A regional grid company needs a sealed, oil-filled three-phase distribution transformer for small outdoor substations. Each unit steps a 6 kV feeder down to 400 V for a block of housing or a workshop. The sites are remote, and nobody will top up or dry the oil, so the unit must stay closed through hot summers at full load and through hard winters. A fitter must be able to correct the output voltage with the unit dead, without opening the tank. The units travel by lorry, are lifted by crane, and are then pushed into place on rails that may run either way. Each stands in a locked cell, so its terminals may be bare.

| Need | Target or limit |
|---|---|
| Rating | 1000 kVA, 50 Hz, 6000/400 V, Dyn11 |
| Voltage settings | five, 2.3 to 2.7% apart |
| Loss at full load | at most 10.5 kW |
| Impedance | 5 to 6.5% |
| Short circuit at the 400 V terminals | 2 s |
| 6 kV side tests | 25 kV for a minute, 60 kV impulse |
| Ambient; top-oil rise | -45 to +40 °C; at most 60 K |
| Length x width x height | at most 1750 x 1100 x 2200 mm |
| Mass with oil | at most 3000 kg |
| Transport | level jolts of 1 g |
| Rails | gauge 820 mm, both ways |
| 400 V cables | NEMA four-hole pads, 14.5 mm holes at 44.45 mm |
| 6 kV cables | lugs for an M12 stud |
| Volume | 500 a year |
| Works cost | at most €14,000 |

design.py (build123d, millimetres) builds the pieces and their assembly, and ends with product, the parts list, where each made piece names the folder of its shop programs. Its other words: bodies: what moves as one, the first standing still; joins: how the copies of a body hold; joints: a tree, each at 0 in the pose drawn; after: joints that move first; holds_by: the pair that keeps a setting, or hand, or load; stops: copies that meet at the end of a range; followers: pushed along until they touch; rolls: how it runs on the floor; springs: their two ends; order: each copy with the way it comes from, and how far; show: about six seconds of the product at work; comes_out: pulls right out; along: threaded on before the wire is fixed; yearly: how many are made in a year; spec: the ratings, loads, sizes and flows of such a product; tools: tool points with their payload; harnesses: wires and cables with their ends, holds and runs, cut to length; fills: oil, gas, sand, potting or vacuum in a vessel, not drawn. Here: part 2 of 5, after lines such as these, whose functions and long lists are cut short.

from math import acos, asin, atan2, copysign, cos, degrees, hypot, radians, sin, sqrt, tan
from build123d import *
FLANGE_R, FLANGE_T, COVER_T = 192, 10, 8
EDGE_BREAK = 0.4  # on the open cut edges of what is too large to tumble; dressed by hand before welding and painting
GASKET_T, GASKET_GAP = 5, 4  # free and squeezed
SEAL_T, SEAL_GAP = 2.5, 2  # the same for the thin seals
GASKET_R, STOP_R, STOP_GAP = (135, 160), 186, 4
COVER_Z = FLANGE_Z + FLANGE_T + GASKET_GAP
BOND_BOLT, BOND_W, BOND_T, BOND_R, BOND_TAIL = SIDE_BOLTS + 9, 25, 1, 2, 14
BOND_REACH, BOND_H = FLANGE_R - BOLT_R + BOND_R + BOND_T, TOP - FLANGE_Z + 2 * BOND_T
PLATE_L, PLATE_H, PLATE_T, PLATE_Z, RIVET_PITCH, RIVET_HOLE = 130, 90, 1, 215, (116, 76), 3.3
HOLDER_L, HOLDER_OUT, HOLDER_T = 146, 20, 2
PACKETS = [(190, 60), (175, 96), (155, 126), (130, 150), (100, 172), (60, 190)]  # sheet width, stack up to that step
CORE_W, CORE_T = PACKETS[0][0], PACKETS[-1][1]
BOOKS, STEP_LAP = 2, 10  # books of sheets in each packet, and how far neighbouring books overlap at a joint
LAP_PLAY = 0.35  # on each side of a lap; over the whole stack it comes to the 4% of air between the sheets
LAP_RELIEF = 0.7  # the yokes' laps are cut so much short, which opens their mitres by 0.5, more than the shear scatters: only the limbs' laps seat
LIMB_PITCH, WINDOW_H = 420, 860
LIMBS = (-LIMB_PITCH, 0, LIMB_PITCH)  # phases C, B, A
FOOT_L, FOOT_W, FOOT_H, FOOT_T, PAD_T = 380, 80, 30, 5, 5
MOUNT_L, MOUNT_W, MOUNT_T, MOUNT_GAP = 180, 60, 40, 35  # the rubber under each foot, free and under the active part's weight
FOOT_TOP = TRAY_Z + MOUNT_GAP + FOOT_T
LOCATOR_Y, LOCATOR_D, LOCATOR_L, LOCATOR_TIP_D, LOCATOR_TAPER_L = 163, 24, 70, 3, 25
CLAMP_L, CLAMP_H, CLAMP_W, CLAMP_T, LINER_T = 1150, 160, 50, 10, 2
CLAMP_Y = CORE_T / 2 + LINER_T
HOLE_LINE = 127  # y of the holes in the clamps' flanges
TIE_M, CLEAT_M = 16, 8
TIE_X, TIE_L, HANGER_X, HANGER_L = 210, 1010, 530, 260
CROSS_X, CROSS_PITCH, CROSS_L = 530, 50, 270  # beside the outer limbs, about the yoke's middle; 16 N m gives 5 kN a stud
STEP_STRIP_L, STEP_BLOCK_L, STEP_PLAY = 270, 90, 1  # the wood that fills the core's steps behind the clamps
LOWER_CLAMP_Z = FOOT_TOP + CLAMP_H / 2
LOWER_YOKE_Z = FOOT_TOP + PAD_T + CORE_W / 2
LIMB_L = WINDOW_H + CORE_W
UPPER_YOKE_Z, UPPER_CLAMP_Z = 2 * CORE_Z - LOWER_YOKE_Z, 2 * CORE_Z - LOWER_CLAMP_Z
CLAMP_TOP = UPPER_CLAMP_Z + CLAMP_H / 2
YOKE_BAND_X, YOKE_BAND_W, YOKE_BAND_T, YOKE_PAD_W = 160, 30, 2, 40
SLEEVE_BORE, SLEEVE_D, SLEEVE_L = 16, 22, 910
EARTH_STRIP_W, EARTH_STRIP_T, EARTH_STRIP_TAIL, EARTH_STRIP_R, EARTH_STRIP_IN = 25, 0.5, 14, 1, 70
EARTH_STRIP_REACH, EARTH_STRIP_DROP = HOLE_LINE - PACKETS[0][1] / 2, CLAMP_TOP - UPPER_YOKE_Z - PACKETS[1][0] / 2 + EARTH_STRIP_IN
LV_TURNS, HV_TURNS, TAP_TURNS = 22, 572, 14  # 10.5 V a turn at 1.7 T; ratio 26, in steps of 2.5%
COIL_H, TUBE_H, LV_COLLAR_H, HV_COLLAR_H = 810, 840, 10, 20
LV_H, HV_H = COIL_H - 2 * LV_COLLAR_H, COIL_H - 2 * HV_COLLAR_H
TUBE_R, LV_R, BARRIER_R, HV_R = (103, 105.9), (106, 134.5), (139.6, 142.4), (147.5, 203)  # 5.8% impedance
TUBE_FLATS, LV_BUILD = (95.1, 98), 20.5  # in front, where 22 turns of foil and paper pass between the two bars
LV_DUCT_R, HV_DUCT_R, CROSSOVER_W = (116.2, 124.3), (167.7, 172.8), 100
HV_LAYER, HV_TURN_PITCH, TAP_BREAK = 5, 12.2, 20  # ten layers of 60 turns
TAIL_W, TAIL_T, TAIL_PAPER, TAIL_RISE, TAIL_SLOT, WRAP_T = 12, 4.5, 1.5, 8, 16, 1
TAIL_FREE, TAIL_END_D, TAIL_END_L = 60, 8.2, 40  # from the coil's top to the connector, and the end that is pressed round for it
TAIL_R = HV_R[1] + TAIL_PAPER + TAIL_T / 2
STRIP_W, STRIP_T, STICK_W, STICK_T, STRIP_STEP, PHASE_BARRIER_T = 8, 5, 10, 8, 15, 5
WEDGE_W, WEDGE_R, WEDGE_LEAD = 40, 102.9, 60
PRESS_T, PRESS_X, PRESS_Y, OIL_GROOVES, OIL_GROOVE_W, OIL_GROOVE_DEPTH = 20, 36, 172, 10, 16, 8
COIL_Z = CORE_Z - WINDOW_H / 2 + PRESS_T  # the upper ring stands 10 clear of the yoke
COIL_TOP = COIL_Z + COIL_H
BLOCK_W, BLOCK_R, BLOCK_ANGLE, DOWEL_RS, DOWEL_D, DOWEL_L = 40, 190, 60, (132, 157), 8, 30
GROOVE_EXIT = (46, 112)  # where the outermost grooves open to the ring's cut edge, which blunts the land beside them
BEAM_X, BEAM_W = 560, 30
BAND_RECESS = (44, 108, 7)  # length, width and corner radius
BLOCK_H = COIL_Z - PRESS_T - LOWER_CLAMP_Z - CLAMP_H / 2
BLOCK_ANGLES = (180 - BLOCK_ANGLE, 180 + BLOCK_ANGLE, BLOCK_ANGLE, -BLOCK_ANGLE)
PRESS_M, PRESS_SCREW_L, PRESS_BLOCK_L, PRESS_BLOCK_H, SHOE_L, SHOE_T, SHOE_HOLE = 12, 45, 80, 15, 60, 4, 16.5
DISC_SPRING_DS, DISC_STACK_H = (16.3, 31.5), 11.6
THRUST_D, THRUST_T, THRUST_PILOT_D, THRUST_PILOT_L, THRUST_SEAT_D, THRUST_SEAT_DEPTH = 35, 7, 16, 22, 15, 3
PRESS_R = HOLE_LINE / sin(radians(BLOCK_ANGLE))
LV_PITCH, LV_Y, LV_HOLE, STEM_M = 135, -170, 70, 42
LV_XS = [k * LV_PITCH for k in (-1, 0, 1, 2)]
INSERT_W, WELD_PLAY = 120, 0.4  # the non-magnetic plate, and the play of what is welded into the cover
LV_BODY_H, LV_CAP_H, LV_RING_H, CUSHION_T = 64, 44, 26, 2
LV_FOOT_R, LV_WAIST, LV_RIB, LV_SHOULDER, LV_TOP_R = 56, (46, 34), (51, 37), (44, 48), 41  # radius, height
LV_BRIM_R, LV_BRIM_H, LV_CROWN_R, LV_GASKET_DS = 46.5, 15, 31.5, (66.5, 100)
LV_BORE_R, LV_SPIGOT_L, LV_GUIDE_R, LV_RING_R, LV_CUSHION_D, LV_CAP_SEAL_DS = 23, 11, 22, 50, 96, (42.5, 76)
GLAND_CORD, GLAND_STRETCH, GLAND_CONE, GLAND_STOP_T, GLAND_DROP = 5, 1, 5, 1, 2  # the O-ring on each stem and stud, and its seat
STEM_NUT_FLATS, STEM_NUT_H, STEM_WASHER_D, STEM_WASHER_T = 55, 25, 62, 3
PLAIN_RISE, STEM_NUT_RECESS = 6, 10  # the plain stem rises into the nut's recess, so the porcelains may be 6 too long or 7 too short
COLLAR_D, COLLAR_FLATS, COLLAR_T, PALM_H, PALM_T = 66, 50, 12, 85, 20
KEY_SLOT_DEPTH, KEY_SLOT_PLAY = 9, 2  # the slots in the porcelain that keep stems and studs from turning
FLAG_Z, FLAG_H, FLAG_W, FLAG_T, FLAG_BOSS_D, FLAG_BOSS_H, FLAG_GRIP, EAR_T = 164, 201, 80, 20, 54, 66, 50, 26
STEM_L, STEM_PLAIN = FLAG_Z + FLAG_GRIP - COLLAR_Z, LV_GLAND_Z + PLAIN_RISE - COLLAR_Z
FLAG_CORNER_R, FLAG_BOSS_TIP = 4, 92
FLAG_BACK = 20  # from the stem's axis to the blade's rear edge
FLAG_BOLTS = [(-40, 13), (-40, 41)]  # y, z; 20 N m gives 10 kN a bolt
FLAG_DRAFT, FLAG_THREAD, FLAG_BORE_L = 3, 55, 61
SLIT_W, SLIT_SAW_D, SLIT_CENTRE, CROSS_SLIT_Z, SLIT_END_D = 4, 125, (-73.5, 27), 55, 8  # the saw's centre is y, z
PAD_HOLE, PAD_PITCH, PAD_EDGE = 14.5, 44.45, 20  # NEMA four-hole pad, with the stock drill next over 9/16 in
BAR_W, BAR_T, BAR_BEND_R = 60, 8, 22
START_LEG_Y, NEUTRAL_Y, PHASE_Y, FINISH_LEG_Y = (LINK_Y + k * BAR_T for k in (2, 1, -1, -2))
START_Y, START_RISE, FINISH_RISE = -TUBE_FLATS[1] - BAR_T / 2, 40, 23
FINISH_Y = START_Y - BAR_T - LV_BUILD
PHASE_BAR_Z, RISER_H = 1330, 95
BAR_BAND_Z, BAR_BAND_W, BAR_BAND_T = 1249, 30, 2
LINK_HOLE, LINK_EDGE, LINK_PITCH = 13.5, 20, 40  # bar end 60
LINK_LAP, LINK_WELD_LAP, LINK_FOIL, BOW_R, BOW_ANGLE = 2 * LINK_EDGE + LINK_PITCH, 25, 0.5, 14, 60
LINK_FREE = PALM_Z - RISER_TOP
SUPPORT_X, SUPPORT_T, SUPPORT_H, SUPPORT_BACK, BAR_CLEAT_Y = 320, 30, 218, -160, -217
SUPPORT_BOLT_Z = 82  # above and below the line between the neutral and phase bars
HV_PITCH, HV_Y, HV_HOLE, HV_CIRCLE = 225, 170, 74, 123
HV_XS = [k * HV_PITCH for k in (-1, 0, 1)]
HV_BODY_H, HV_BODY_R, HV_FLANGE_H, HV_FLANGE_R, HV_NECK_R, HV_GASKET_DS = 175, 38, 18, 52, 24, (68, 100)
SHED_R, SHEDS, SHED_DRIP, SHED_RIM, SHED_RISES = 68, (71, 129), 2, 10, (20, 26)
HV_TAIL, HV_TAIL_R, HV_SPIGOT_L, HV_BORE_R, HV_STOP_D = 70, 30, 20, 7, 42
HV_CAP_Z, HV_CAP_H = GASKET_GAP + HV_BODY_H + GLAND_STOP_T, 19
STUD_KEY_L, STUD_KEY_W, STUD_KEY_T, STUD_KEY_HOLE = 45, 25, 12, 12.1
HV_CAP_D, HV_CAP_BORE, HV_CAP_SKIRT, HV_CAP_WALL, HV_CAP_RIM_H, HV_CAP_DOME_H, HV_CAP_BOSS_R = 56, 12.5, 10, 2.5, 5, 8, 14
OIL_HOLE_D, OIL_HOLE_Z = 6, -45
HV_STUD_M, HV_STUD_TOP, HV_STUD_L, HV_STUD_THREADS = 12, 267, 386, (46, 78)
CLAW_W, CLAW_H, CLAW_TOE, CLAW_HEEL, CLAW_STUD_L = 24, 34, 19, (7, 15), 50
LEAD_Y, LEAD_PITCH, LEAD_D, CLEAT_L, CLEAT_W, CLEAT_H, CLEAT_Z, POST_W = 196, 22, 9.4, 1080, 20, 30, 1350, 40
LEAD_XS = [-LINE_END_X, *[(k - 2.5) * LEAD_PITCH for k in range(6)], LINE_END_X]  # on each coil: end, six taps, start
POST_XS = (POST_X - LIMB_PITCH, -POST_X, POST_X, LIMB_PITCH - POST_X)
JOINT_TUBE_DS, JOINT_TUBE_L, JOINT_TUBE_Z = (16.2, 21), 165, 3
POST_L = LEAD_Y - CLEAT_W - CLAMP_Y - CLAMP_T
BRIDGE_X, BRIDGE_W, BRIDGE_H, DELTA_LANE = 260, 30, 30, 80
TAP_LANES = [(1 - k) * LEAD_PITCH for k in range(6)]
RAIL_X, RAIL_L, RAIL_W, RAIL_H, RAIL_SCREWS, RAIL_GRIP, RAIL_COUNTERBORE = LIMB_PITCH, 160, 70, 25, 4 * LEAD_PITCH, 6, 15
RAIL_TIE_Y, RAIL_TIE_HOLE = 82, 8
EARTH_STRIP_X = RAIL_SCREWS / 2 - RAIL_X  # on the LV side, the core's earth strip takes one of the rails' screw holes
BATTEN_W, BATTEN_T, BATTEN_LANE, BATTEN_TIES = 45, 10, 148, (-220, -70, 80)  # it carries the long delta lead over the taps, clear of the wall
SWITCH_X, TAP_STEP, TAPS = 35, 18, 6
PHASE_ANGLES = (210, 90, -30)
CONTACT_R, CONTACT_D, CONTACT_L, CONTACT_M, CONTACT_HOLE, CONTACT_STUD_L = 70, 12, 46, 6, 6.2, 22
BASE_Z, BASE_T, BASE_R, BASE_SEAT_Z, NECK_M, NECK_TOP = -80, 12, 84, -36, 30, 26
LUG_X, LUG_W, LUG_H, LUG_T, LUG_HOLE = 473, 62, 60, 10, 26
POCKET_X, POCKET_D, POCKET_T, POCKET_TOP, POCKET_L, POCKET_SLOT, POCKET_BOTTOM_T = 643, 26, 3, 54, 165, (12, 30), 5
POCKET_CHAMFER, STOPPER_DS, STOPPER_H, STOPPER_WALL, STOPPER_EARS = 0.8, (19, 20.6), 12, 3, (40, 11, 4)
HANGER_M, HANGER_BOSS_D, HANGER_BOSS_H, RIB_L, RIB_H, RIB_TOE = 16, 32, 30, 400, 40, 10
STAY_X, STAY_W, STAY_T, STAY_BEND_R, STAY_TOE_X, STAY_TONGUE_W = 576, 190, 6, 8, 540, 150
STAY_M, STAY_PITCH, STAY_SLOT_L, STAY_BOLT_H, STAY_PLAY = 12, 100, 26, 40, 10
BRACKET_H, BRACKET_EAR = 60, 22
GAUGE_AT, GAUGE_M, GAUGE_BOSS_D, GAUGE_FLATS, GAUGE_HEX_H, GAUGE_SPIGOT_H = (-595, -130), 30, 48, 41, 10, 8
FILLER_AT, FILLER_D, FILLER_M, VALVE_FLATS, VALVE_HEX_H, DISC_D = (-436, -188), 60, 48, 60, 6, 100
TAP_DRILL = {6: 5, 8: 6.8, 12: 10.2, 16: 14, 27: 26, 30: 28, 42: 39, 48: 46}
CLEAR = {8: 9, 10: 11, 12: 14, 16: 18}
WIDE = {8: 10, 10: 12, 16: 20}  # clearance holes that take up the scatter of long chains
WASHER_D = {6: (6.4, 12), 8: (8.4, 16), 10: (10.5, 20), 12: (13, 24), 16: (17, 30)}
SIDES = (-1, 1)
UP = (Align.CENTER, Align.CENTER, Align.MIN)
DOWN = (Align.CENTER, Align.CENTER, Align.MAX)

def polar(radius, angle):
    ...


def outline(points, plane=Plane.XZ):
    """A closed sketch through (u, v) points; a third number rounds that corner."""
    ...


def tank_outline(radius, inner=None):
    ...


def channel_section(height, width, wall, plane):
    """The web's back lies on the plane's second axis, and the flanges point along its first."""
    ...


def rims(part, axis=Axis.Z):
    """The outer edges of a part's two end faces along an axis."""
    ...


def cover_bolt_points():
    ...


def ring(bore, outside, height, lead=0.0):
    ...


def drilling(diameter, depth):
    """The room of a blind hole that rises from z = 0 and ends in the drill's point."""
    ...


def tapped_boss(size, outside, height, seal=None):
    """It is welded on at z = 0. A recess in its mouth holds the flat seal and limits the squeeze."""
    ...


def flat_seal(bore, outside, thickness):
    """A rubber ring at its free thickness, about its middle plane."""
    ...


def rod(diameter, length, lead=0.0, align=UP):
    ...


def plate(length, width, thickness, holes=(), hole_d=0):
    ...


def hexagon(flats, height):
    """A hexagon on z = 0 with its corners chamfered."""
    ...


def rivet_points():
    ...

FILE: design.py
def make_plate_holder():
    x, t = HOLDER_L / 2, HOLDER_T
    with BuildPart() as part:
        extrude(outline([(-x, -HOLDER_OUT), (-x, 0, 2 * t), (x, 0, 2 * t), (x, -HOLDER_OUT),
                         (x - t, -HOLDER_OUT), (x - t, -t, t), (t - x, -t, t), (t - x, -HOLDER_OUT)]), PLATE_H / 2, both=True)
        with Locations(*rivet_points()):
            Hole(RIVET_HOLE / 2)
    return part.part


def make_rating_plate():
    return plate(PLATE_L, PLATE_H, PLATE_T, rivet_points(), RIVET_HOLE)


# ======== Core and clamps

def stepped(sheet, lapping=STEP_LAP / 2, relief=0):
    """A stack of packets; sheet(h, s) gives the outline of a sheet that is 2 h wide, with its mitres shifted by s into the yoke.

    The shift changes sides from book to book, so that limbs and yokes interlock. The books that are shifted by lapping stand out,
    less their relief, and go between those of the other piece with play. They are drawn thicker than they are laid"""
    laid, shift = 0, STEP_LAP / 2
    with BuildPart() as part:
        for width, stack in PACKETS:
            book = (stack / 2 - laid) / BOOKS
            extrude(outline(sheet(width / 2, -lapping), Plane.XZ.offset(laid)), BOOKS * book, dir=(0, -1, 0))
            for _ in range(BOOKS):
                if shift == lapping:
                    play = LAP_PLAY if laid else 0
                    extrude(outline(sheet(width / 2, shift + relief), Plane.XZ.offset(laid + play)), book - play, dir=(0, -1, 0))
                laid, shift = laid + book, -shift
        mirror(about=Plane.XZ)
    return part.part


def make_outer_limb():
    z = LIMB_L / 2
    return stepped(lambda h, s: [(h, -z - s - h), (h, z + s + h), (-h, z + s - h), (-h, h - z - s)])


def make_middle_limb():
    z = LIMB_L / 2
    return stepped(lambda h, s: [(0, -z - s), (h, h - z - s), (h, z + s - h), (0, z + s), (-h, z + s - h), (-h, h - z - s)])


def make_yoke():
    x = LIMB_PITCH
    with BuildPart() as part:
        add(stepped(lambda h, s: [(s - x - h, -h), (x + h - s, -h), (x - h - s, h), (h + s, h), (0, -s), (-h - s, h), (h + s - x, h)], -STEP_LAP / 2, LAP_RELIEF))
        with Locations((EARTH_STRIP_X, PACKETS[0][1] / 2, -PACKETS[1][0] / 2)):  # where the sheets give round the earth strip
            Box(EARTH_STRIP_W, EARTH_STRIP_T, EARTH_STRIP_IN, align=(Align.CENTER, Align.MIN, Align.MIN), mode=Mode.SUBTRACT)
    return part.part


def step_filler(length, first, last):
    """It lies along y, with its back on z = 0, and fills the core's steps from x = first to last."""
    steps = [(width / 2, (CORE_T - stack) / 2) for width, stack in reversed(PACKETS[:-1])]
    risers = [first, *[x + STEP_PLAY for x, depth in steps if x < last], last]
    stairs = [(x, depth) for (_, depth), *tread in zip(steps, risers, risers[1:]) for x in tread]
    with BuildPart() as part:
        extrude(outline([(first, 0), *stairs, (last, 0)]), length / 2, both=True)
    return part.part


def make_step_strip():
    """Above and below a yoke's outer packet, so that the clamp bears over 118 of height."""
    return step_filler(STEP_STRIP_L, PACKETS[-1][0] / 2 + STEP_PLAY, FOOT_TOP + CLAMP_H - LOWER_YOKE_Z - STEP_PLAY)


def make_step_block():
    """It carries the clamp's bearing out over the corner joint, to 22 from the cross studs, and clears the tips of the laps."""
    return step_filler(STEP_BLOCK_L, (PACKETS[-1][0] + STEP_LAP) / 2 + STEP_PLAY, PACKETS[1][0] / 2)


def under_blocks(*radii):
    """Where the coils' blocks cross a clamp's flange, at those radii."""
    return [(limb + x, y - CLAMP_Y) for limb in LIMBS for x, y in (polar(r, angle) for r in radii for angle in BLOCK_ANGLES[::2])]


def clamp_channel(yoke_z):
    """The web's back lies on y = 0; the yoke's middle is at yoke_z."""
    with BuildPart() as part:
        extrude(channel_section(CLAMP_H, CLAMP_W, CLAMP_T, Plane.YZ), CLAMP_L / 2, both=True)
        with Locations(Plane.XZ), Locations((0, yoke_z)), GridLocations(2 * CROSS_X, CROSS_PITCH, 2, 2):
            Hole(CLEAR[TIE_M] / 2)
        with Locations(*[(s * TIE_X, HOLE_LINE - CLAMP_Y) for s in SIDES]):
            Hole(CLEAR[TIE_M] / 2)
    return part.part


def make_lower_clamp():
    y, z = HOLE_LINE - CLAMP_Y, (CLAMP_H - CLAMP_T) / 2
    with BuildPart() as part:
        add(clamp_channel(LOWER_YOKE_Z - LOWER_CLAMP_Z))
        with Locations((0, 0, z)), Locations(*under_blocks(*DOWEL_RS), (BEAM_X, y)):
            Hole(DOWEL_D / 2 + 0.25, CLAMP_T)
        with Locations(*[(s * LIMB_PITCH, y, -z) for s in SIDES]):
            Hole(CLEAR[12] / 2, CLAMP_T)
    return part.part


def make_upper_clamp():
    """Both sides take the same clamp, so each has the M8 holes of the other too."""
    y, z = HOLE_LINE - CLAMP_Y, (CLAMP_H - CLAMP_T) / 2
    with BuildPart() as part:
        add(clamp_channel(UPPER_YOKE_Z - UPPER_CLAMP_Z))
        with Locations((0, 0, -z)), Locations(*under_blocks(PRESS_R)):
            Hole(PRESS_M / 2, CLAMP_T)  # pressure screws
        with Locations(*[(s * HANGER_X, y, z) for s in SIDES]):
            Hole(WIDE[HANGER_M] / 2, CLAMP_T)
        with Locations(*[(s * x, y, z) for s in SIDES for x in (BRIDGE_X, RAIL_X - RAIL_SCREWS / 2, RAIL_X + RAIL_SCREWS / 2)]):
            Hole(CLEAT_M / 2, CLAMP_T)  # lead bridges, lead rails and the core's earth strip
        with Locations(Plane.XZ):
            with Locations(*[(x, CLEAT_Z - UPPER_CLAMP_Z) for x in POST_XS]):
                Hole(CLEAT_M / 2)  # lead cleats
            with Locations((0, PHASE_BAR_Z - SUPPORT_BOLT_Z - UPPER_CLAMP_Z)), GridLocations(2 * SUPPORT_X, 0, 2, 1):
                Hole(CLEAT_M / 2)  # bar supports
    return part.part


def make_clamp_liner():
    return plate(2 * LIMB_PITCH + CORE_W, CLAMP_H, LINER_T)


def make_core_foot():
    with BuildPart() as part:
        extrude(channel_section(FOOT_W, FOOT_H, FOOT_T, Plane((0, 0, 0), (0, 0, -1), (0, 1, 0))), FOOT_L / 2, both=True)
        with GridLocations(0, 2 * HOLE_LINE, 1, 2):
            Hole(CLEAR[12] / 2)
        with GridLocations(0, 2 * LOCATOR_Y, 1, 2):
            Hole(LOCATOR_D / 2 + 1)
    return part.part


def make_foot_mount():
    """A rubber block in each foot's channel, 1.8 kN a millimetre. The steel stands 10 clear of the floor, so the cover alone has a hard seat,
    and a tank 3 too shallow or too deep only changes the share of the weight that the cover bears."""
    with BuildPart() as part:
        Box(MOUNT_W, MOUNT_L, MOUNT_T)
    return part.part


def make_foot_pad():
    return plate(FOOT_W, CORE_T, PAD_T)


def make_yoke_pad():
    return plate(YOKE_PAD_W, PACKETS[0][1], PAD_T)


def tape_band(inside, width, thickness):
    with BuildPart() as part:
        with BuildSketch():
            add(inside)
            offset(amount=thickness)
            add(inside, mode=Mode.SUBTRACT)
        extrude(amount=width / 2, both=True)
    return part.part


def make_yoke_band():
    """Glass tape, wound round a yoke and both its clamps while a press holds them, before the studs are tightened: it presses the sheets at the middle limb's joint and is no shorted turn."""
    y, pad_y, pad_z = CLAMP_Y + CLAMP_W, PACKETS[0][1] / 2, CORE_W / 2 + PAD_T
    inside = outline([(-y, -pad_z), (y, -pad_z), (y, CLAMP_H - pad_z), (pad_y, pad_z), (-pad_y, pad_z), (-y, CLAMP_H - pad_z)], Plane.XY)
    return tape_band(inside, YOKE_BAND_W, YOKE_BAND_T)


def make_tie_sleeve():
    """Paper, wound on a tie rod where it passes between two HV windings."""
    return ring(SLEEVE_BORE, SLEEVE_D, SLEEVE_L)


def make_earth_strip():
    """It runs from its screw over the yoke and down between the two widest packets, on a bared patch, where the clamps squeeze it."""
    t, r, tail, reach, drop = EARTH_STRIP_T, EARTH_STRIP_R, EARTH_STRIP_TAIL, EARTH_STRIP_REACH, EARTH_STRIP_DROP
    with BuildPart() as part:
        extrude(outline([(-tail, 0), (reach - t, 0, r), (reach - t, -drop), (reach, -drop), (reach, t, r + t), (-tail, t)], Plane.YZ), EARTH_STRIP_W / 2, both=True)
        Hole(CLEAR[8] / 2)
    return part.part


# ======== Coils

def coil_ring(radii, height=COIL_H):
    return ring(2 * radii[0], 2 * radii[1], height)


def fanned(count, middle):
    """So many spokes at the pitch of the duct strips, to both sides of a heading."""
    return [Rot(0, 0, middle + (k - (count - 1) / 2) * STRIP_STEP) for k in range(count)]


def ducted_ring(radii, duct, height):
    """Layers with a cooling duct, which is broken in front, where the conductor crosses it."""
    with BuildPart() as part:
        add(coil_ring(radii, height))
        with BuildSketch():
            Circle(duct[1])
            Circle(duct[0], mode=Mode.SUBTRACT)
            Rectangle(CROSSOVER_W, radii[1], align=(Align.CENTER, Align.MAX), mode=Mode.SUBTRACT)
        extrude(amount=height, mode=Mode.SUBTRACT)
    return part.part


def flattened(radius, flat):
    """A circle with a flat toward -y, so far from its centre."""
    with BuildSketch() as sketch:
        Circle(radius)
        split(bisect_by=Plane.ZX.offset(-flat))
    return sketch.sketch


def lv_layers(height):
    """They pass over the start bar in their bore, and the finish bar lies on their flat."""
    with BuildPart() as part:
        add(ducted_ring(LV_R, LV_DUCT_R, height))
        extrude(flattened(LV_R[1], -FINISH_Y - BAR_T / 2), height, mode=Mode.INTERSECT)
        with Locations((0, START_Y)):
            Box(BAR_W, BAR_T, height, align=UP, mode=Mode.SUBTRACT)
    return part.part


def make_core_tube():
    """Its flat lies against the limb and carries the start bar; its ends stand out between that bar and the core."""
    with BuildPart() as part:
        extrude(flattened(TUBE_R[1], TUBE_FLATS[1]), TUBE_H)
        extrude(flattened(TUBE_R[0], TUBE_FLATS[0]), TUBE_H, mode=Mode.SUBTRACT)
    return part.part


def make_core_wedge():
    """It lies along y. The coil goes over its limb with 3 of play; three of these then centre it and brace it against a short circuit."""
    with BuildPart() as part:
        with BuildSketch(Plane.XZ):
            Circle(WEDGE_R)
            with Locations((CORE_W / 2, 0)):
                Rectangle(WEDGE_W, WEDGE_W, align=(Align.MIN, Align.CENTER), mode=Mode.INTERSECT)
        extrude(amount=COIL_H / 2, both=True)
        split(bisect_by=Plane((CORE_W / 2, -COIL_H / 2, 0), z_dir=(*polar(1, 90 + WEDGE_LEAD), 0)))
    return part.part


def make_lv_winding():
    """Copper foil, welded at its two ends to the start and finish bars."""
    return lv_layers(LV_H)


def make_lv_collar():
    """Edge strip, wound in beside the foil: it takes the rings' pressure."""
    return lv_layers(LV_COLLAR_H)


def make_barrier_tube():
    return coil_ring(BARRIER_R)


def tail_spoke(x):
    """Its own x runs from the coil's axis out through the tail whose lead passes the cleat at that x."""
    return Rot(0, 0, degrees(atan2(LEAD_Y, x)))


def tail_root(x):
    """Where that tail leaves the coil's top; its z leans toward the lead's groove in the cleat."""
    lean = atan2(hypot(x, LEAD_Y) - TAIL_R, CLEAT_Z - CLEAT_H / 2 - COIL_TOP)
    return tail_spoke(x) * Pos(TAIL_R, 0) * Rot(0, degrees(lean), 0)


def make_hv_winding():
    """Layers of strip; the outer layer is broken in its middle, with three taps to each side.

    Each tail leaves its own turn and rises in paper outside the layers; the start's comes from the inner layer, over the ends of the others.
    All stand 100 out of the coil, and are bent aside one by one for the crimping tool."""
    (bore, r), inner, outer, top = HV_R, TAIL_R - TAIL_T / 2, TAIL_R + TAIL_T / 2, HV_H + HV_COLLAR_H
    taps = [(HV_H - TAIL_W + side * (TAP_BREAK + TAIL_W)) / 2 + side * k * TAP_TURNS * HV_TURN_PITCH for k in range(TAPS // 2) for side in SIDES]
    tails = [[(inner, z + TAIL_W), (r - TAIL_T, z + TAIL_W), (r - TAIL_T, z), (outer, z)] for z in (HV_H - TAIL_W, *taps)]
    low, high = HV_H + TAIL_RISE, HV_H + TAIL_RISE + TAIL_T
    start = [(inner, high), (bore, high), (bore, HV_H - TAIL_W), (bore + TAIL_T, HV_H - TAIL_W), (bore + TAIL_T, low), (outer, low)]
    with BuildPart() as part:
        add(ducted_ring(HV_R, HV_DUCT_R, HV_H))
        with Locations((0, 0, (HV_H - TAP_BREAK) / 2)):
            add(coil_ring((r - HV_LAYER, r), TAP_BREAK), mode=Mode.SUBTRACT)
        for x, tail in zip(LEAD_XS, (*tails, start)):
            side, root = Plane(tail_spoke(x) * Plane.XZ.location), Pos(0, 0, top) * tail_root(x)
            tip = [tuple(side.to_local_coords((root * Pos(-s * TAIL_T / 2, 0, TAIL_FREE - TAIL_T)).position))[:2] for s in SIDES]
            extrude(outline([*tail, (outer, top), *tip, (inner, top)], side), TAIL_W / 2, both=True)
            with Locations(root * Pos(0, 0, TAIL_FREE + TAIL_END_L)):
                Cylinder(TAIL_END_D / 2, TAIL_END_L + TAIL_W, align=DOWN)
    return part.part


def make_hv_lower_collar():
    """Edge strip, wound in with each layer: it keeps the end turns back from the yoke and from the barrier's rim."""
    return ducted_ring(HV_R, HV_DUCT_R, HV_COLLAR_H)


def make_hv_upper_collar():
    """The start's tail lies in a notch on it, and so is kept off the end turns that it crosses."""
    with BuildPart() as part:
        add(make_hv_lower_collar())
        with Locations(Pos(0, 0, TAIL_RISE) * tail_spoke(LEAD_XS[-1])):
            Box(TAIL_R, TAIL_SLOT, HV_COLLAR_H, align=(Align.MIN, Align.CENTER, Align.MIN), mode=Mode.SUBTRACT)
            Box(HV_R[0] + TAIL_T + TAIL_PAPER, TAIL_SLOT, TAIL_RISE, align=(Align.MIN, Align.CENTER, Align.MAX), mode=Mode.SUBTRACT)
    return part.part


def make_joint_tube():
    """Crepe paper, slid down over the crimped connector: it covers the tail from the coil to the lead's sleeve."""
    return ring(*JOINT_TUBE_DS, JOINT_TUBE_L)


def make_coil_wrap():
    """Wound tight, it rises over the tails and holds them to the coil."""
    r, crest = HV_R[1], TAIL_R + TAIL_T / 2 + 0.1
    spread = degrees(atan2(LEAD_XS[-1], LEAD_Y) + asin(TAIL_W / 2 / TAIL_R))
    landing = spread + degrees(acos(r / crest))
    with BuildSketch() as inside:
        with BuildLine():
            CenterArc((0, 0), crest, 90 - spread, 2 * spread)
            CenterArc((0, 0), r, 90 + landing, 360 - 2 * landing)
            for s in SIDES:
                Line(polar(crest, 90 + s * spread), polar(r, 90 + s * landing))
        make_face()
    return tape_band(inside.sketch, HV_H, WRAP_T)


def make_duct_strip():
    return plate(STRIP_T, STRIP_W, COIL_H)


def make_duct_stick():
    return plate(STICK_T, STICK_W, COIL_H)


def band_recess():
    with BuildSketch() as sketch, Locations((YOKE_BAND_X, 0)):
        RectangleRounded(*BAND_RECESS)
    return sketch.sketch


def make_pressure_ring():
    """One half. It spreads the blocks' pressure over a coil's end; bars and leads pass between the halves, and oil along the grooves."""
    with BuildPart() as part:
        with BuildSketch():
            Circle(HV_R[1])
            Circle(LV_R[0], mode=Mode.SUBTRACT)
            with Locations((PRESS_X, 0)):
                Rectangle(HV_R[1], 2 * PRESS_Y, align=(Align.MIN, Align.CENTER), mode=Mode.INTERSECT)
        extrude(amount=PRESS_T)
        with BuildSketch(Plane.XY.offset(PRESS_T)), Locations(*fanned(OIL_GROOVES, 0)):
            Rectangle(TAIL_R, OIL_GROOVE_W, align=(Align.MIN, Align.CENTER))
        extrude(amount=-OIL_GROOVE_DEPTH, mode=Mode.SUBTRACT)
        with Locations(*[(GROOVE_EXIT[0], s * GROOVE_EXIT[1], PRESS_T) for s in SIDES]):
            Box(PRESS_X, OIL_GROOVE_W, OIL_GROOVE_DEPTH, align=(Align.MAX, Align.CENTER, Align.MAX), mode=Mode.SUBTRACT)
        extrude(band_recess(), PAD_T + YOKE_BAND_T, mode=Mode.SUBTRACT)  # on the middle limb, a yoke band passes here
    return part.part


def make_coil_block():
    """x runs out from the coil's axis. Two dowels keep it from swivelling if the paper shrinks."""
    with BuildPart() as part:
        with Locations((LV_R[0], 0)):
            Box(BLOCK_R - LV_R[0], BLOCK_W, BLOCK_H, align=(Align.MIN, Align.CENTER, Align.MIN))
        with Locations(*[(r, 0) for r in DOWEL_RS]):
            add(drilling(DOWEL_D, DOWEL_L - CLAMP_T + 1), mode=Mode.SUBTRACT)
    return part.part


def make_end_beam():
    """It lies across the ends of the lower clamps, and backs an outer coil's ring where there is no yoke. One dowel only, so it takes any stack."""
    with BuildPart() as part:
        Box(BEAM_W, 2 * (CLAMP_Y + CLAMP_W), BLOCK_H, align=UP)
        with Locations((0, HOLE_LINE)):
            add(drilling(DOWEL_D, DOWEL_L - CLAMP_T + 1), mode=Mode.SUBTRACT)
    return part.part


def make_press_block():
    """It lies on the upper ring, under a pressure screw; the thrust cap's pilot reaches into its hole."""
    return plate(PRESS_BLOCK_L, BLOCK_W, PRESS_BLOCK_H, [(0, 0)], CLEAR[16])


def make_press_shoe():
    return plate(SHOE_L, BLOCK_W, SHOE_T, [(0, 0)], SHOE_HOLE)


def make_thrust_cap():
    """Its pilot guides the disc springs under z = 0; the screw's tip stands in its seat, with play for the yoke's stack."""
    r, pilot = THRUST_D / 2, THRUST_PILOT_D / 2
    with BuildPart() as part:
        revolve(outline([(0, -THRUST_PILOT_L), (pilot - 1, -THRUST_PILOT_L), (pilot, 1 - THRUST_PILOT_L), (pilot, 0), (r, 0), (r, THRUST_T), (0, THRUST_T)]), Axis.Z)
        with Locations((0, 0, THRUST_T)):
            Hole(THRUST_SEAT_D / 2, THRUST_SEAT_DEPTH)
    return part.part


def make_disc_springs():
    return ring(*DISC_SPRING_DS, DISC_STACK_H)  # six DIN 2093 A 31.5 in series, as pressed; 14.7 free


def make_phase_barrier():
    """Its notches straddle the widest packet of each yoke."""
    step = (CORE_W - PACKETS[1][0]) / 2
    with BuildPart() as part:
        with BuildSketch(Plane.YZ):
            Rectangle(CORE_T, WINDOW_H + 2 * step)
            with GridLocations(0, WINDOW_H + step, 1, 2):
                Rectangle(PACKETS[0][1], step, mode=Mode.SUBTRACT)
        extrude(amount=PHASE_BARRIER_T / 2, both=True)
    return part.part


# ======== Bars and cleats

def cranked_bar(offset, rise, top):
    """It stands in the winding, steps out under the upper clamp and rises in front of it."""
    with BuildPart() as part:
        with BuildLine(Plane.YZ) as path:
            FilletPolyline((0, 0), (0, COIL_H + rise), (offset, COIL_H + rise), (offset, top - COIL_Z), radius=BAR_BEND_R)
        with BuildSketch():
            Rectangle(BAR_W, BAR_T)
        sweep(path=path.line)
    return part.part


def make_start_bar():
    return cranked_bar(START_LEG_Y - START_Y, START_RISE, PHASE_BAR_Z)


def make_finish_bar():
    return cranked_bar(FINISH_LEG_Y - FINISH_Y, FINISH_RISE, PHASE_BAR_Z + BAR_W)


def make_bar_spacer():
    return plate(BAR_W, START_LEG_Y - FINISH_LEG_Y - BAR_T, BAR_BAND_W)


def make_bar_band():
    """Glass tape round a coil's two bars and their spacer, which a short circuit would drive apart."""
    return tape_band(Rectangle(BAR_W, START_LEG_Y - FINISH_LEG_Y + BAR_T), BAR_BAND_W, BAR_BAND_T)


def make_neutral_bar():
    return plate(2 * LIMB_PITCH + BAR_W, BAR_W, BAR_T)


def make_riser_bar():
    return plate(BAR_W, RISER_H, BAR_T)


def make_phase_bar():
    """It runs from an outer coil to below its bushing."""
    half, reach = BAR_W / 2, LIMB_PITCH - LV_PITCH + BAR_W / 2
    with BuildPart() as part:
        extrude(outline([(-half, 0, 20), (reach, 0), (reach, BAR_W), (half, BAR_W, 10), (half, RISER_H), (-half, RISER_H)]), BAR_T / 2, both=True)
    return part.part


def link_pack():
    """Copper foils, press-welded at both ends. They lie along y and bow toward +z."""
    ends, (run, rise) = (LINK_FREE / 2 + LINK_WELD_LAP, LINK_FREE / 2 + LINK_LAP), polar(BOW_R, 90 - BOW_ANGLE)
    with BuildPart() as part:
        with BuildLine(Plane.YZ) as path:
            ThreePointArc((-run, BOW_R - rise), (0, 2 * (BOW_R - rise)), (run, BOW_R - rise))
            for s, end in zip(SIDES, ends):
                TangentArc((2 * s * run, 0), (s * run, BOW_R - rise), tangent=(-s, 0))
                Line((2 * s * run, 0), (s * end, 0))
        with BuildSketch(Plane.XZ.offset(ends[0])):
            Rectangle(BAR_W, BAR_T)
        sweep(path=path.wire())
    return part.part


def make_stem_link():
    """Welded to its bar and bolted to its stem. Its bow gives as the bars warm up, and keeps their thrust off the porcelain."""
    with BuildPart() as part:
        add(link_pack())
        with Locations((0, (LINK_FREE + LINK_LAP) / 2)), GridLocations(0, LINK_PITCH, 1, 2):
            Hole(LINK_HOLE / 2)
    return part.part


def bar_jaw(side, back):
    """A block whose stepped face bears on the neutral bar below z = 0 and on a phase bar above it; back closes its outline."""
    low, high, end = NEUTRAL_Y + side * BAR_T / 2, PHASE_Y + side * BAR_T / 2, SUPPORT_H / 2
    ramp = [(low, (side - 0.5) * BAR_T, 8), (high, (side + 0.5) * BAR_T, 8)]
    with BuildPart() as part:
        extrude(outline([(low, -end), *ramp, (high, end), *back], Plane.YZ), SUPPORT_T / 2, both=True)
        with Locations(Plane.XZ), GridLocations(0, 2 * SUPPORT_BOLT_Z, 1, 2):
            Hole(CLEAR[8] / 2, -BAR_CLEAT_Y)
    return part.part


def make_bar_support():
    """Its back lies across both flanges of the upper clamp, and braces the bars against the forces of a short circuit."""
    flanges, end, step = -CLAMP_Y - CLAMP_W, SUPPORT_H / 2, CLAMP_TOP + 4 - PHASE_BAR_Z
    return bar_jaw(1, [(SUPPORT_BACK, end), (SUPPORT_BACK, step, 8), (flanges, step), (flanges, -end)])


def make_bar_cleat():
    return bar_jaw(-1, [(BAR_CLEAT_Y, SUPPORT_H / 2), (BAR_CLEAT_Y, -SUPPORT_H / 2)])


def bridge_lanes():
    return [*TAP_LANES, DELTA_LANE]


def make_lead_cleat():
    """One of a pair that closes round the HV leads, parted on y = 0."""
    with BuildPart() as part:
        Box(CLEAT_L, CLEAT_W, CLEAT_H, align=(Align.CENTER, Align.MIN, Align.CENTER))
        with Locations(*[(limb + x, 0) for limb in LIMBS for x in LEAD_XS]):
            Hole(LEAD_D / 2)
        with Locations(Plane.XZ), Locations(*[(x, 0) for x in POST_XS]):
            Hole(WIDE[8] / 2)
    return part.part

def make_lead_bridge():
    """One of a pair that lies across both upper clamps and closes round the leads, parted on z = 0."""
    with BuildPart() as part:
        Box(BRIDGE_W, 2 * (CLAMP_Y + CLAMP_W), BRIDGE_H, align=DOWN)
        with Locations(Plane.YZ), Locations(*[(y, 0) for y in bridge_lanes()]):
            Hole(LEAD_D / 2)
        with GridLocations(0, 2 * HOLE_LINE, 1, 2):
            Hole(WIDE[8] / 2)
    return part.part


def make_cleat_post():
    return plate(POST_W, CLEAT_H, POST_L, [(0, 0)], CLEAR[8])


def make_lead_batten():
    """It lies on both bridges, under their rear bolts."""
    with BuildPart() as part:
        with Locations((0, (BATTEN_W - BRIDGE_W) / 2)):
            Box(2 * BRIDGE_X + BATTEN_W, BATTEN_W, BATTEN_T, align=UP)
        with GridLocations(2 * BRIDGE_X, 0, 2, 1):
            Hole(WIDE[8] / 2)
    return part.part


def make_lead_rail():
    """It overhangs the upper clamp, and the leads of an outer coil are tied down between its holes."""
    with BuildPart() as part:
        with Locations((0, (BRIDGE_W - RAIL_W) / 2)):
            Box(RAIL_L, RAIL_W, RAIL_H, align=UP)
        with Locations((0, 0, RAIL_H)), GridLocations(RAIL_SCREWS, 0, 2, 1):
            CounterBoreHole(CLEAR[8] / 2, RAIL_COUNTERBORE / 2, RAIL_H - RAIL_GRIP)
        with Locations((0, RAIL_TIE_Y - HOLE_LINE)), GridLocations(LEAD_PITCH, 0, TAPS + 1, 1):
            Hole(RAIL_TIE_HOLE / 2)
    return part.part


# ======== Cover

def insert_outline(width):
    with BuildSketch() as sketch:
        SlotCenterPoint(((LV_XS[0] + LV_XS[-1]) / 2, LV_Y), (LV_XS[-1], LV_Y), width)
    return sketch.sketch


def make_bushing_plate():
    """Non-magnetic, so that no ring of mild steel closes round one LV stem; its seam is ground flush"""
    with BuildPart() as part:
        extrude(insert_outline(INSERT_W), COVER_T)
        chamfer(rims(part), EDGE_BREAK)
        with Locations(*[(x, LV_Y) for x in LV_XS]):
            Hole(LV_HOLE / 2)  # tank hole 1/2000
    return part.part


def make_cover():
    with BuildPart() as part:
        extrude(tank_outline(FLANGE_R), COVER_T)
        extrude(insert_outline(INSERT_W + WELD_PLAY), COVER_T, mode=Mode.SUBTRACT)
        chamfer(part.edges().filter_by(Plane.XY), EDGE_BREAK)
        with Locations(*cover_bolt_points()):
            Hole(WIDE[10] / 2)
        with Locations(*[(x, HV_Y) for x in HV_XS]):
            Hole(HV_HOLE / 2)  # tank hole 24/250
        with Locations((SWITCH_X, 0), GAUGE_AT):
            Hole(NECK_M / 2 + 0.25)
        with Locations(FILLER_AT):
            Hole(TAP_DRILL[FILLER_M] / 2)
        with Locations((POCKET_X, 0)):
            Hole((POCKET_D + WELD_PLAY) / 2)
    return part.part


def make_cover_gasket():
    with BuildPart() as part:
        extrude(tank_outline(GASKET_R[1], GASKET_R[0]), GASKET_T / 2, both=True)
    return part.part


def make_bonding_strap():
    """It reaches round the rim under one cover bolt and earths the cover to the flange"""
    t, r, y, z = BOND_T, BOND_R, BOND_REACH, BOND_H / 2 - BOND_T
    with BuildPart() as part:
        extrude(outline([(-BOND_TAIL, z), (y - t, z, r), (y - t, -z, r), (-BOND_TAIL, -z),
                         (-BOND_TAIL, -z - t), (y, -z - t, r + t), (y, z + t, r + t), (-BOND_TAIL, z + t)], Plane.YZ), BOND_W / 2, both=True)
        Hole(CLEAR[10] / 2)
    return part.part


def make_cover_lug():
    r, centre = LUG_W / 2, LUG_H - LUG_W / 2
    with BuildPart() as part:
        with BuildSketch(Plane.XZ):
            with BuildLine():
                Polyline((-r, centre), (-r, 0), (r, 0), (r, centre))
                CenterArc((0, centre), r, 0, 180)
            make_face()
            with Locations((0, centre)):
                Circle(LUG_HOLE / 2, mode=Mode.SUBTRACT)
        extrude(amount=LUG_T / 2, both=True)
    return part.part


def make_hanger_boss():
    return tapped_boss(HANGER_M, HANGER_BOSS_D, HANGER_BOSS_H)


def make_cover_rib():
    """Under each lug. With the stay, it spreads the lift to the two hangers"""
    y = RIB_L / 2
    with BuildPart() as part:
        extrude(outline([(-y, 0), (-y, -RIB_TOE), (-HOLE_LINE, -RIB_H), (HOLE_LINE, -RIB_H), (y, -RIB_TOE), (y, 0)], Plane.YZ), COVER_T / 2, both=True)
    return part.part


def stay_cheek(plane=Plane.XZ):
    """From the cover, at 0, and its rib down to just above the bracket."""
    rib, toe = LUG_X + COVER_T / 2, CLAMP_TOP + BRACKET_H + STAY_PLAY - COVER_Z
    return outline([(STAY_X, 0), (rib, 0), (rib, -RIB_H), (STAY_TOE_X, toe), (STAY_X, toe)], plane)


def stay_tongue(plane=Plane.XY):
    """Its slots take the bracket's bolts at any setting of the hangers."""
    with BuildSketch(plane) as sketch:
        Rectangle(STAY_TONGUE_W, COVER_Z - CLAMP_TOP - STAY_PLAY, align=(Align.CENTER, Align.MAX))
        with Locations((0, CLAMP_TOP + STAY_BOLT_H - COVER_Z)), GridLocations(STAY_PITCH, 0, 2, 1):
            SlotOverall(STAY_SLOT_L, CLEAR[STAY_M], rotation=90, mode=Mode.SUBTRACT)
    return sketch.sketch


def make_cover_stay():
    """A channel whose web runs on as a tongue, bolted to the bracket on the upper clamps. It takes a lorry's jolts, along and across, off the hangers"""
    y, t, r = STAY_W / 2, STAY_T, STAY_BEND_R
    half = [(LUG_X, y), (STAY_X, y, r + t)], [(LUG_X, y - t), (STAY_X - t, y - t, r)]
    outside, inside = (side + [(x, -v, *rest) for x, v, *rest in reversed(side)] for side in half)
    with BuildPart() as part:
        extrude(outline(outside + inside[::-1], Plane.XY), COVER_Z - UPPER_CLAMP_Z, dir=(0, 0, -1))
        extrude(stay_cheek(), y, both=True, mode=Mode.INTERSECT)
        extrude(stay_tongue(Plane.YZ.offset(STAY_X - t)), t, dir=(1, 0, 0))
    return part.part


def bracket_cutouts():
    """Wide holes for the hangers, which take a yoke 4 too thick or thin, and a notch that clears the core's corner."""
    with BuildSketch() as sketch:
        with GridLocations(0, 2 * HOLE_LINE, 1, 2):
            Circle(WIDE[HANGER_M] / 2)
        RectangleRounded(2 * BRACKET_EAR, CORE_T, STAY_BEND_R, align=(Align.MAX, Align.CENTER))
    return sketch.sketch


def make_stay_bracket():
    """An angle that lies across both upper clamps, under the nuts of the hangers, which stand on x = 0"""
    t, r, back = STAY_T, STAY_BEND_R, STAY_X - STAY_T - HANGER_X
    with BuildPart() as part:
        extrude(outline([(-BRACKET_EAR, 0), (back, 0, r + t), (back, BRACKET_H), (back - t, BRACKET_H), (back - t, t, r), (-BRACKET_EAR, t)]), CLAMP_Y + CLAMP_W, both=True)
        extrude(bracket_cutouts(), t, mode=Mode.SUBTRACT)
        with Locations(Plane.YZ), Locations((0, STAY_BOLT_H)), GridLocations(STAY_PITCH, 0, 2, 1):
            Hole(CLEAR[STAY_M] / 2)
    return part.part


def make_thermometer_pocket():
    """The slot in its top shows the thermometer's scale."""
    with BuildPart() as part:
        Cylinder(POCKET_D / 2, POCKET_L, align=DOWN)
        Hole(POCKET_D / 2 - POCKET_T)
        chamfer(part.edges().group_by(Axis.Z)[-1], POCKET_CHAMFER)
        Box(POCKET_SLOT[0], POCKET_D, POCKET_SLOT[1], align=DOWN, mode=Mode.SUBTRACT)
    return part.part


def make_pocket_bottom():
    return rod(POCKET_D - 1, POCKET_BOTTOM_T, align=DOWN)


def make_pocket_stopper():
    """It keeps rain out of the pocket until a thermometer is put in. Its ears rest on the slot's floor and pull it out"""
    (tip, root), (length, width, thickness) = STOPPER_DS, STOPPER_EARS
    with BuildPart() as part:
        Cone(tip / 2, root / 2, STOPPER_H, align=DOWN)
        Cone(tip / 2 - STOPPER_WALL, tip / 2 - STOPPER_WALL - 0.5, STOPPER_H, align=DOWN, mode=Mode.SUBTRACT)
        with BuildSketch():
            Circle(tip / 2)
            SlotOverall(length, width, rotation=90)
        extrude(amount=thickness)
    return part.part


# ======== LV bushing

def key_slot(key, reach):
    """The room of a slot along x under z = 0, for a key of that width."""
    y, r = (key + KEY_SLOT_PLAY) / 2, KEY_SLOT_PLAY / 2
    with BuildPart() as part:
        extrude(outline([(-y, -KEY_SLOT_DEPTH), (y, -KEY_SLOT_DEPTH), (y, 0, r), (-y, 0, r)], Plane.YZ), reach + 1, both=True)
    return part.part


def make_lv_insulator():
    """Bushing 1/2000; its spigot centres it in the cover's hole."""
    r = LV_HOLE / 2 - 1
    spigot = [(LV_BORE_R, -LV_SPIGOT_L), (r, -LV_SPIGOT_L, 2), (r, 0)]
    body = [(LV_FOOT_R, 0, 4), (*LV_WAIST, 2), (*LV_RIB, 2), (*LV_SHOULDER, 8), (LV_TOP_R, LV_BODY_H, 2)]
    with BuildPart() as part:
        revolve(outline([*spigot, *body, (LV_BORE_R, LV_BODY_H)]), Axis.Z)
    return part.part


def make_lv_cap():
    """The cone in its top drives the O-ring onto the stem."""
    outside = [(LV_BRIM_R, 0, 3), (LV_BRIM_R, LV_BRIM_H, 3), (LV_CROWN_R, LV_BRIM_H + 1, 2), (LV_CROWN_R, LV_CAP_H, 1.5)]
    cone = GLAND_CONE + GLAND_STOP_T
    seal_seat = [(LV_GUIDE_R + cone, LV_CAP_H), (LV_GUIDE_R, LV_CAP_H - cone)]
    with BuildPart() as part:
        revolve(outline([(LV_GUIDE_R, 0), *outside, *seal_seat]), Axis.Z)
    return part.part


def make_lv_inner_ring():
    """The slot under it takes the flats of the stem's collar"""
    with BuildPart() as part:
        revolve(outline([(LV_GUIDE_R, -KEY_SLOT_DEPTH), (LV_RING_R, -KEY_SLOT_DEPTH, 8), (LV_RING_R, LV_RING_H, 2), (LV_GUIDE_R, LV_RING_H)]), Axis.Z)
        add(key_slot(COLLAR_FLATS, LV_RING_R), mode=Mode.SUBTRACT)
    return part.part


def make_lv_gasket():
    return flat_seal(*LV_GASKET_DS, GASKET_T)


def make_lv_cap_seal():
    return flat_seal(*LV_CAP_SEAL_DS, SEAL_T)


def make_lv_stop_washer():
    return ring(STEM_M + 0.5, STEM_WASHER_D, GLAND_STOP_T)  # it presses the O-ring until it lands on the porcelain, which it spares


def make_stem_washer():
    return ring(STEM_M + 0.5, STEM_WASHER_D, STEM_WASHER_T)


def make_stem_nut():
    with BuildPart() as part:
        add(hexagon(STEM_NUT_FLATS, STEM_NUT_H))
        Hole(STEM_M / 2)
        Hole(STEM_M / 2 + 0.5, STEM_NUT_RECESS)
    return part.part


def make_lv_cushion():
    return ring(STEM_M + 1, LV_CUSHION_D, CUSHION_T)


def make_collar_cushion():
    with BuildPart() as part:
        with BuildSketch():
            RectangleRounded(COLLAR_D, COLLAR_FLATS, 8)
            Circle((STEM_M + 1) / 2, mode=Mode.SUBTRACT)
        extrude(amount=CUSHION_T)
    return part.part


def make_lv_stem():
    """Stem of bushing 1/2000, M42 x 3; z = 0 is the top of its collar."""
    with BuildPart() as part:
        Cylinder(STEM_M / 2, STEM_L, align=UP)
        chamfer(part.edges().sort_by(Axis.Z)[-1], 2)
        Cylinder(COLLAR_D / 2, COLLAR_T + PALM_H, align=DOWN)
        for z, across in ((0, COLLAR_FLATS), (-COLLAR_T, PALM_T)):  # the collar's flats and the palm
            with Locations((0, 0, z)), GridLocations(0, across + COLLAR_D, 1, 2):
                Box(COLLAR_D, COLLAR_D, COLLAR_T + PALM_H, align=DOWN, mode=Mode.SUBTRACT)
        with Locations(Plane.XZ), Locations((0, LINK_LAP / 2 - COLLAR_T - PALM_H)), GridLocations(0, LINK_PITCH, 1, 2):
            Hole(LINK_HOLE / 2)
    return part.part


def flag_forging(foot=-2.5):
    """Blade, clamp ears and boss, parted on x = 0; what lies below z = 0 is cut off."""
    front, r, lean = FLAG_BACK - FLAG_W, FLAG_BOSS_D / 2, tan(radians(FLAG_DRAFT))
    blade = outline([(front, foot), (FLAG_BACK, foot), (FLAG_BACK, FLAG_H, FLAG_CORNER_R), (front, FLAG_H, FLAG_CORNER_R)], Plane.YZ)
    section = [(EAR_T / 2, foot), (EAR_T / 2, FLAG_BOSS_H - 4, 10), (FLAG_T / 2, FLAG_BOSS_H + 8, 10), (FLAG_T / 2, FLAG_H)]
    with BuildPart() as part:
        extrude(blade, EAR_T / 2, both=True, taper=FLAG_DRAFT)
        extrude(outline(section + [(-x, *rest) for x, *rest in reversed(section)]), FLAG_W, both=True, mode=Mode.INTERSECT)
        revolve(outline([(0, foot - r * lean), (r, foot + r * lean), (r, FLAG_BOSS_H, 20), (FLAG_T / 2 - 1, FLAG_BOSS_TIP), (0, FLAG_BOSS_TIP)]), Axis.Z)
        with BuildSketch() as blend:
            Circle(r)
            Rectangle(EAR_T, FLAG_BOSS_D, align=(Align.CENTER, Align.MAX))
            fillet(blend.vertices().group_by(Axis.Y)[1], 4)
        extrude(amount=FLAG_BOSS_H - 8)
    return part.part


def pad_points():
    return [(FLAG_BACK - FLAG_W / 2 + s * PAD_PITCH / 2, FLAG_H - PAD_EDGE - k * PAD_PITCH) for s in SIDES for k in range(2)]


def make_terminal_flag():
    """A slit boss that screws onto the stem, two clamp ears and a blade with a NEMA four-hole pad.

    A cross slit above the stem's end frees one half of the boss as a jaw, which closes on the whole length of the thread"""
    with BuildPart() as part:
        add(flag_forging())
        split(bisect_by=Plane.XY)
        Hole(STEM_M / 2, FLAG_THREAD)
        Hole(TAP_DRILL[STEM_M] / 2, FLAG_BORE_L)
        with BuildSketch(Plane.YZ), Locations(SLIT_CENTRE):
            Circle(SLIT_SAW_D / 2)
        extrude(amount=SLIT_W / 2, both=True, mode=Mode.SUBTRACT)
        with Locations((0, 0, CROSS_SLIT_Z)):
            Box(FLAG_BOSS_D, 2 * FLAG_W, SLIT_W, align=(Align.MAX, Align.CENTER, Align.CENTER), mode=Mode.SUBTRACT)
            Cylinder(SLIT_END_D / 2, FLAG_BOSS_D, rotation=(-90, 0, 0), align=UP, mode=Mode.SUBTRACT)  # the cross slit ends in a round hole
        with Locations(Plane.YZ):
            with Locations(*FLAG_BOLTS):
                Hole(CLEAR[10] / 2)
            with Locations(*pad_points()):
                Hole(PAD_HOLE / 2)
    return part.part


# ======== HV bushing

def hv_porcelain():
    """Bushing 24/250; z = 0 is the seat of its flange."""
    spigot = HV_HOLE / 2 - 2
    points = [(HV_BORE_R, -HV_TAIL), (HV_TAIL_R, -HV_TAIL, 5), (spigot, -HV_SPIGOT_L), (spigot, 0),
              (HV_FLANGE_R, 0, 2), (HV_FLANGE_R, HV_FLANGE_H, 2), (HV_BODY_R, HV_FLANGE_H, 3)]
    for z, rise, (neck, blend) in zip(SHEDS, SHED_RISES, ((HV_BODY_R, 6), (HV_NECK_R, 5))):
        points += [(HV_BODY_R, z, 5), (SHED_R, z - SHED_DRIP, 4), (SHED_R - 2, z + SHED_RIM, 6), (neck, z + rise, blend)]
    seal_seat = [(HV_BORE_R + GLAND_CONE, HV_BODY_H), (HV_BORE_R, HV_BODY_H - GLAND_CONE)]
    with BuildPart() as part:
        revolve(outline([*points, (HV_NECK_R, HV_BODY_H, 3), *seal_seat]), Axis.Z)
    return part.part


def make_hv_insulator():
    """The cone in its top centres the stud and drives the O-ring onto it; the slot in its tail takes the stud's key"""
    with BuildPart() as part:
        add(hv_porcelain())
        with Locations((0, 0, KEY_SLOT_DEPTH - HV_TAIL)):
            add(key_slot(STUD_KEY_W, HV_BODY_R), mode=Mode.SUBTRACT)
        with Locations(Location((HV_BODY_R, 0, OIL_HOLE_Z), (0, 90, 0))):
            Hole(OIL_HOLE_D / 2, HV_BODY_R)  # it lets oil into the bore
    return part.part


def make_hv_cap():
    """Its skirt keeps rain and sun off the stud's seal."""
    bore, r = HV_CAP_BORE / 2, HV_CAP_D / 2
    skirt = [(r - HV_CAP_WALL, 0), (r - HV_CAP_WALL, -HV_CAP_SKIRT), (r, -HV_CAP_SKIRT)]
    crown = [(r, HV_CAP_RIM_H, 5), (HV_CAP_BOSS_R + 1, HV_CAP_DOME_H, 2), (HV_CAP_BOSS_R, HV_CAP_H, 2)]
    with BuildPart() as part:
        revolve(outline([(bore, 0), *skirt, *crown, (bore, HV_CAP_H)]), Axis.Z)
    return part.part


def make_hv_stud():
    return rod(HV_STUD_M, HV_STUD_L, 1.2)  # stud M12 at both ends, plain in the seal


def make_hv_gasket():
    return flat_seal(*HV_GASKET_DS, GASKET_T)


def make_hv_stop_washer():
    return ring(2 * (HV_BORE_R + GLAND_CONE), HV_STOP_D, GLAND_STOP_T)  # it takes the load of the terminal's nuts past the O-ring


def make_hv_cushion():
    return plate(STUD_KEY_L, STUD_KEY_W, CUSHION_T, [(0, 0)], WASHER_D[HV_STUD_M][0])


def make_stud_key():
    """Silver-soldered onto the bare stud, it lies in the porcelain's slot and takes the torque of the terminal's nuts"""
    return plate(STUD_KEY_L, STUD_KEY_W, STUD_KEY_T, [(0, 0)], STUD_KEY_HOLE)


def make_claw():
    """The toe (-x) bears on the porcelain's flange, the heel on the cover."""
    seat, (front, back) = GASKET_GAP + HV_FLANGE_H, CLAW_HEEL
    with BuildPart() as part:
        extrude(outline([(-CLAW_TOE, seat), (front, seat, 1), (front, 0), (back, 0), (back, CLAW_H, 4), (-CLAW_TOE, CLAW_H, 6)]), CLAW_W / 2, both=True)
        Hole(CLEAR[10] / 2)
    return part.part


# ======== Tap switch

def contact_angles(phase_angle):
    return [phase_angle + (k - (TAPS - 1) / 2) * TAP_STEP for k in range(TAPS)]


def contact_points():
    return [polar(CONTACT_R, angle) for phase in PHASE_ANGLES for angle in contact_angles(phase)]
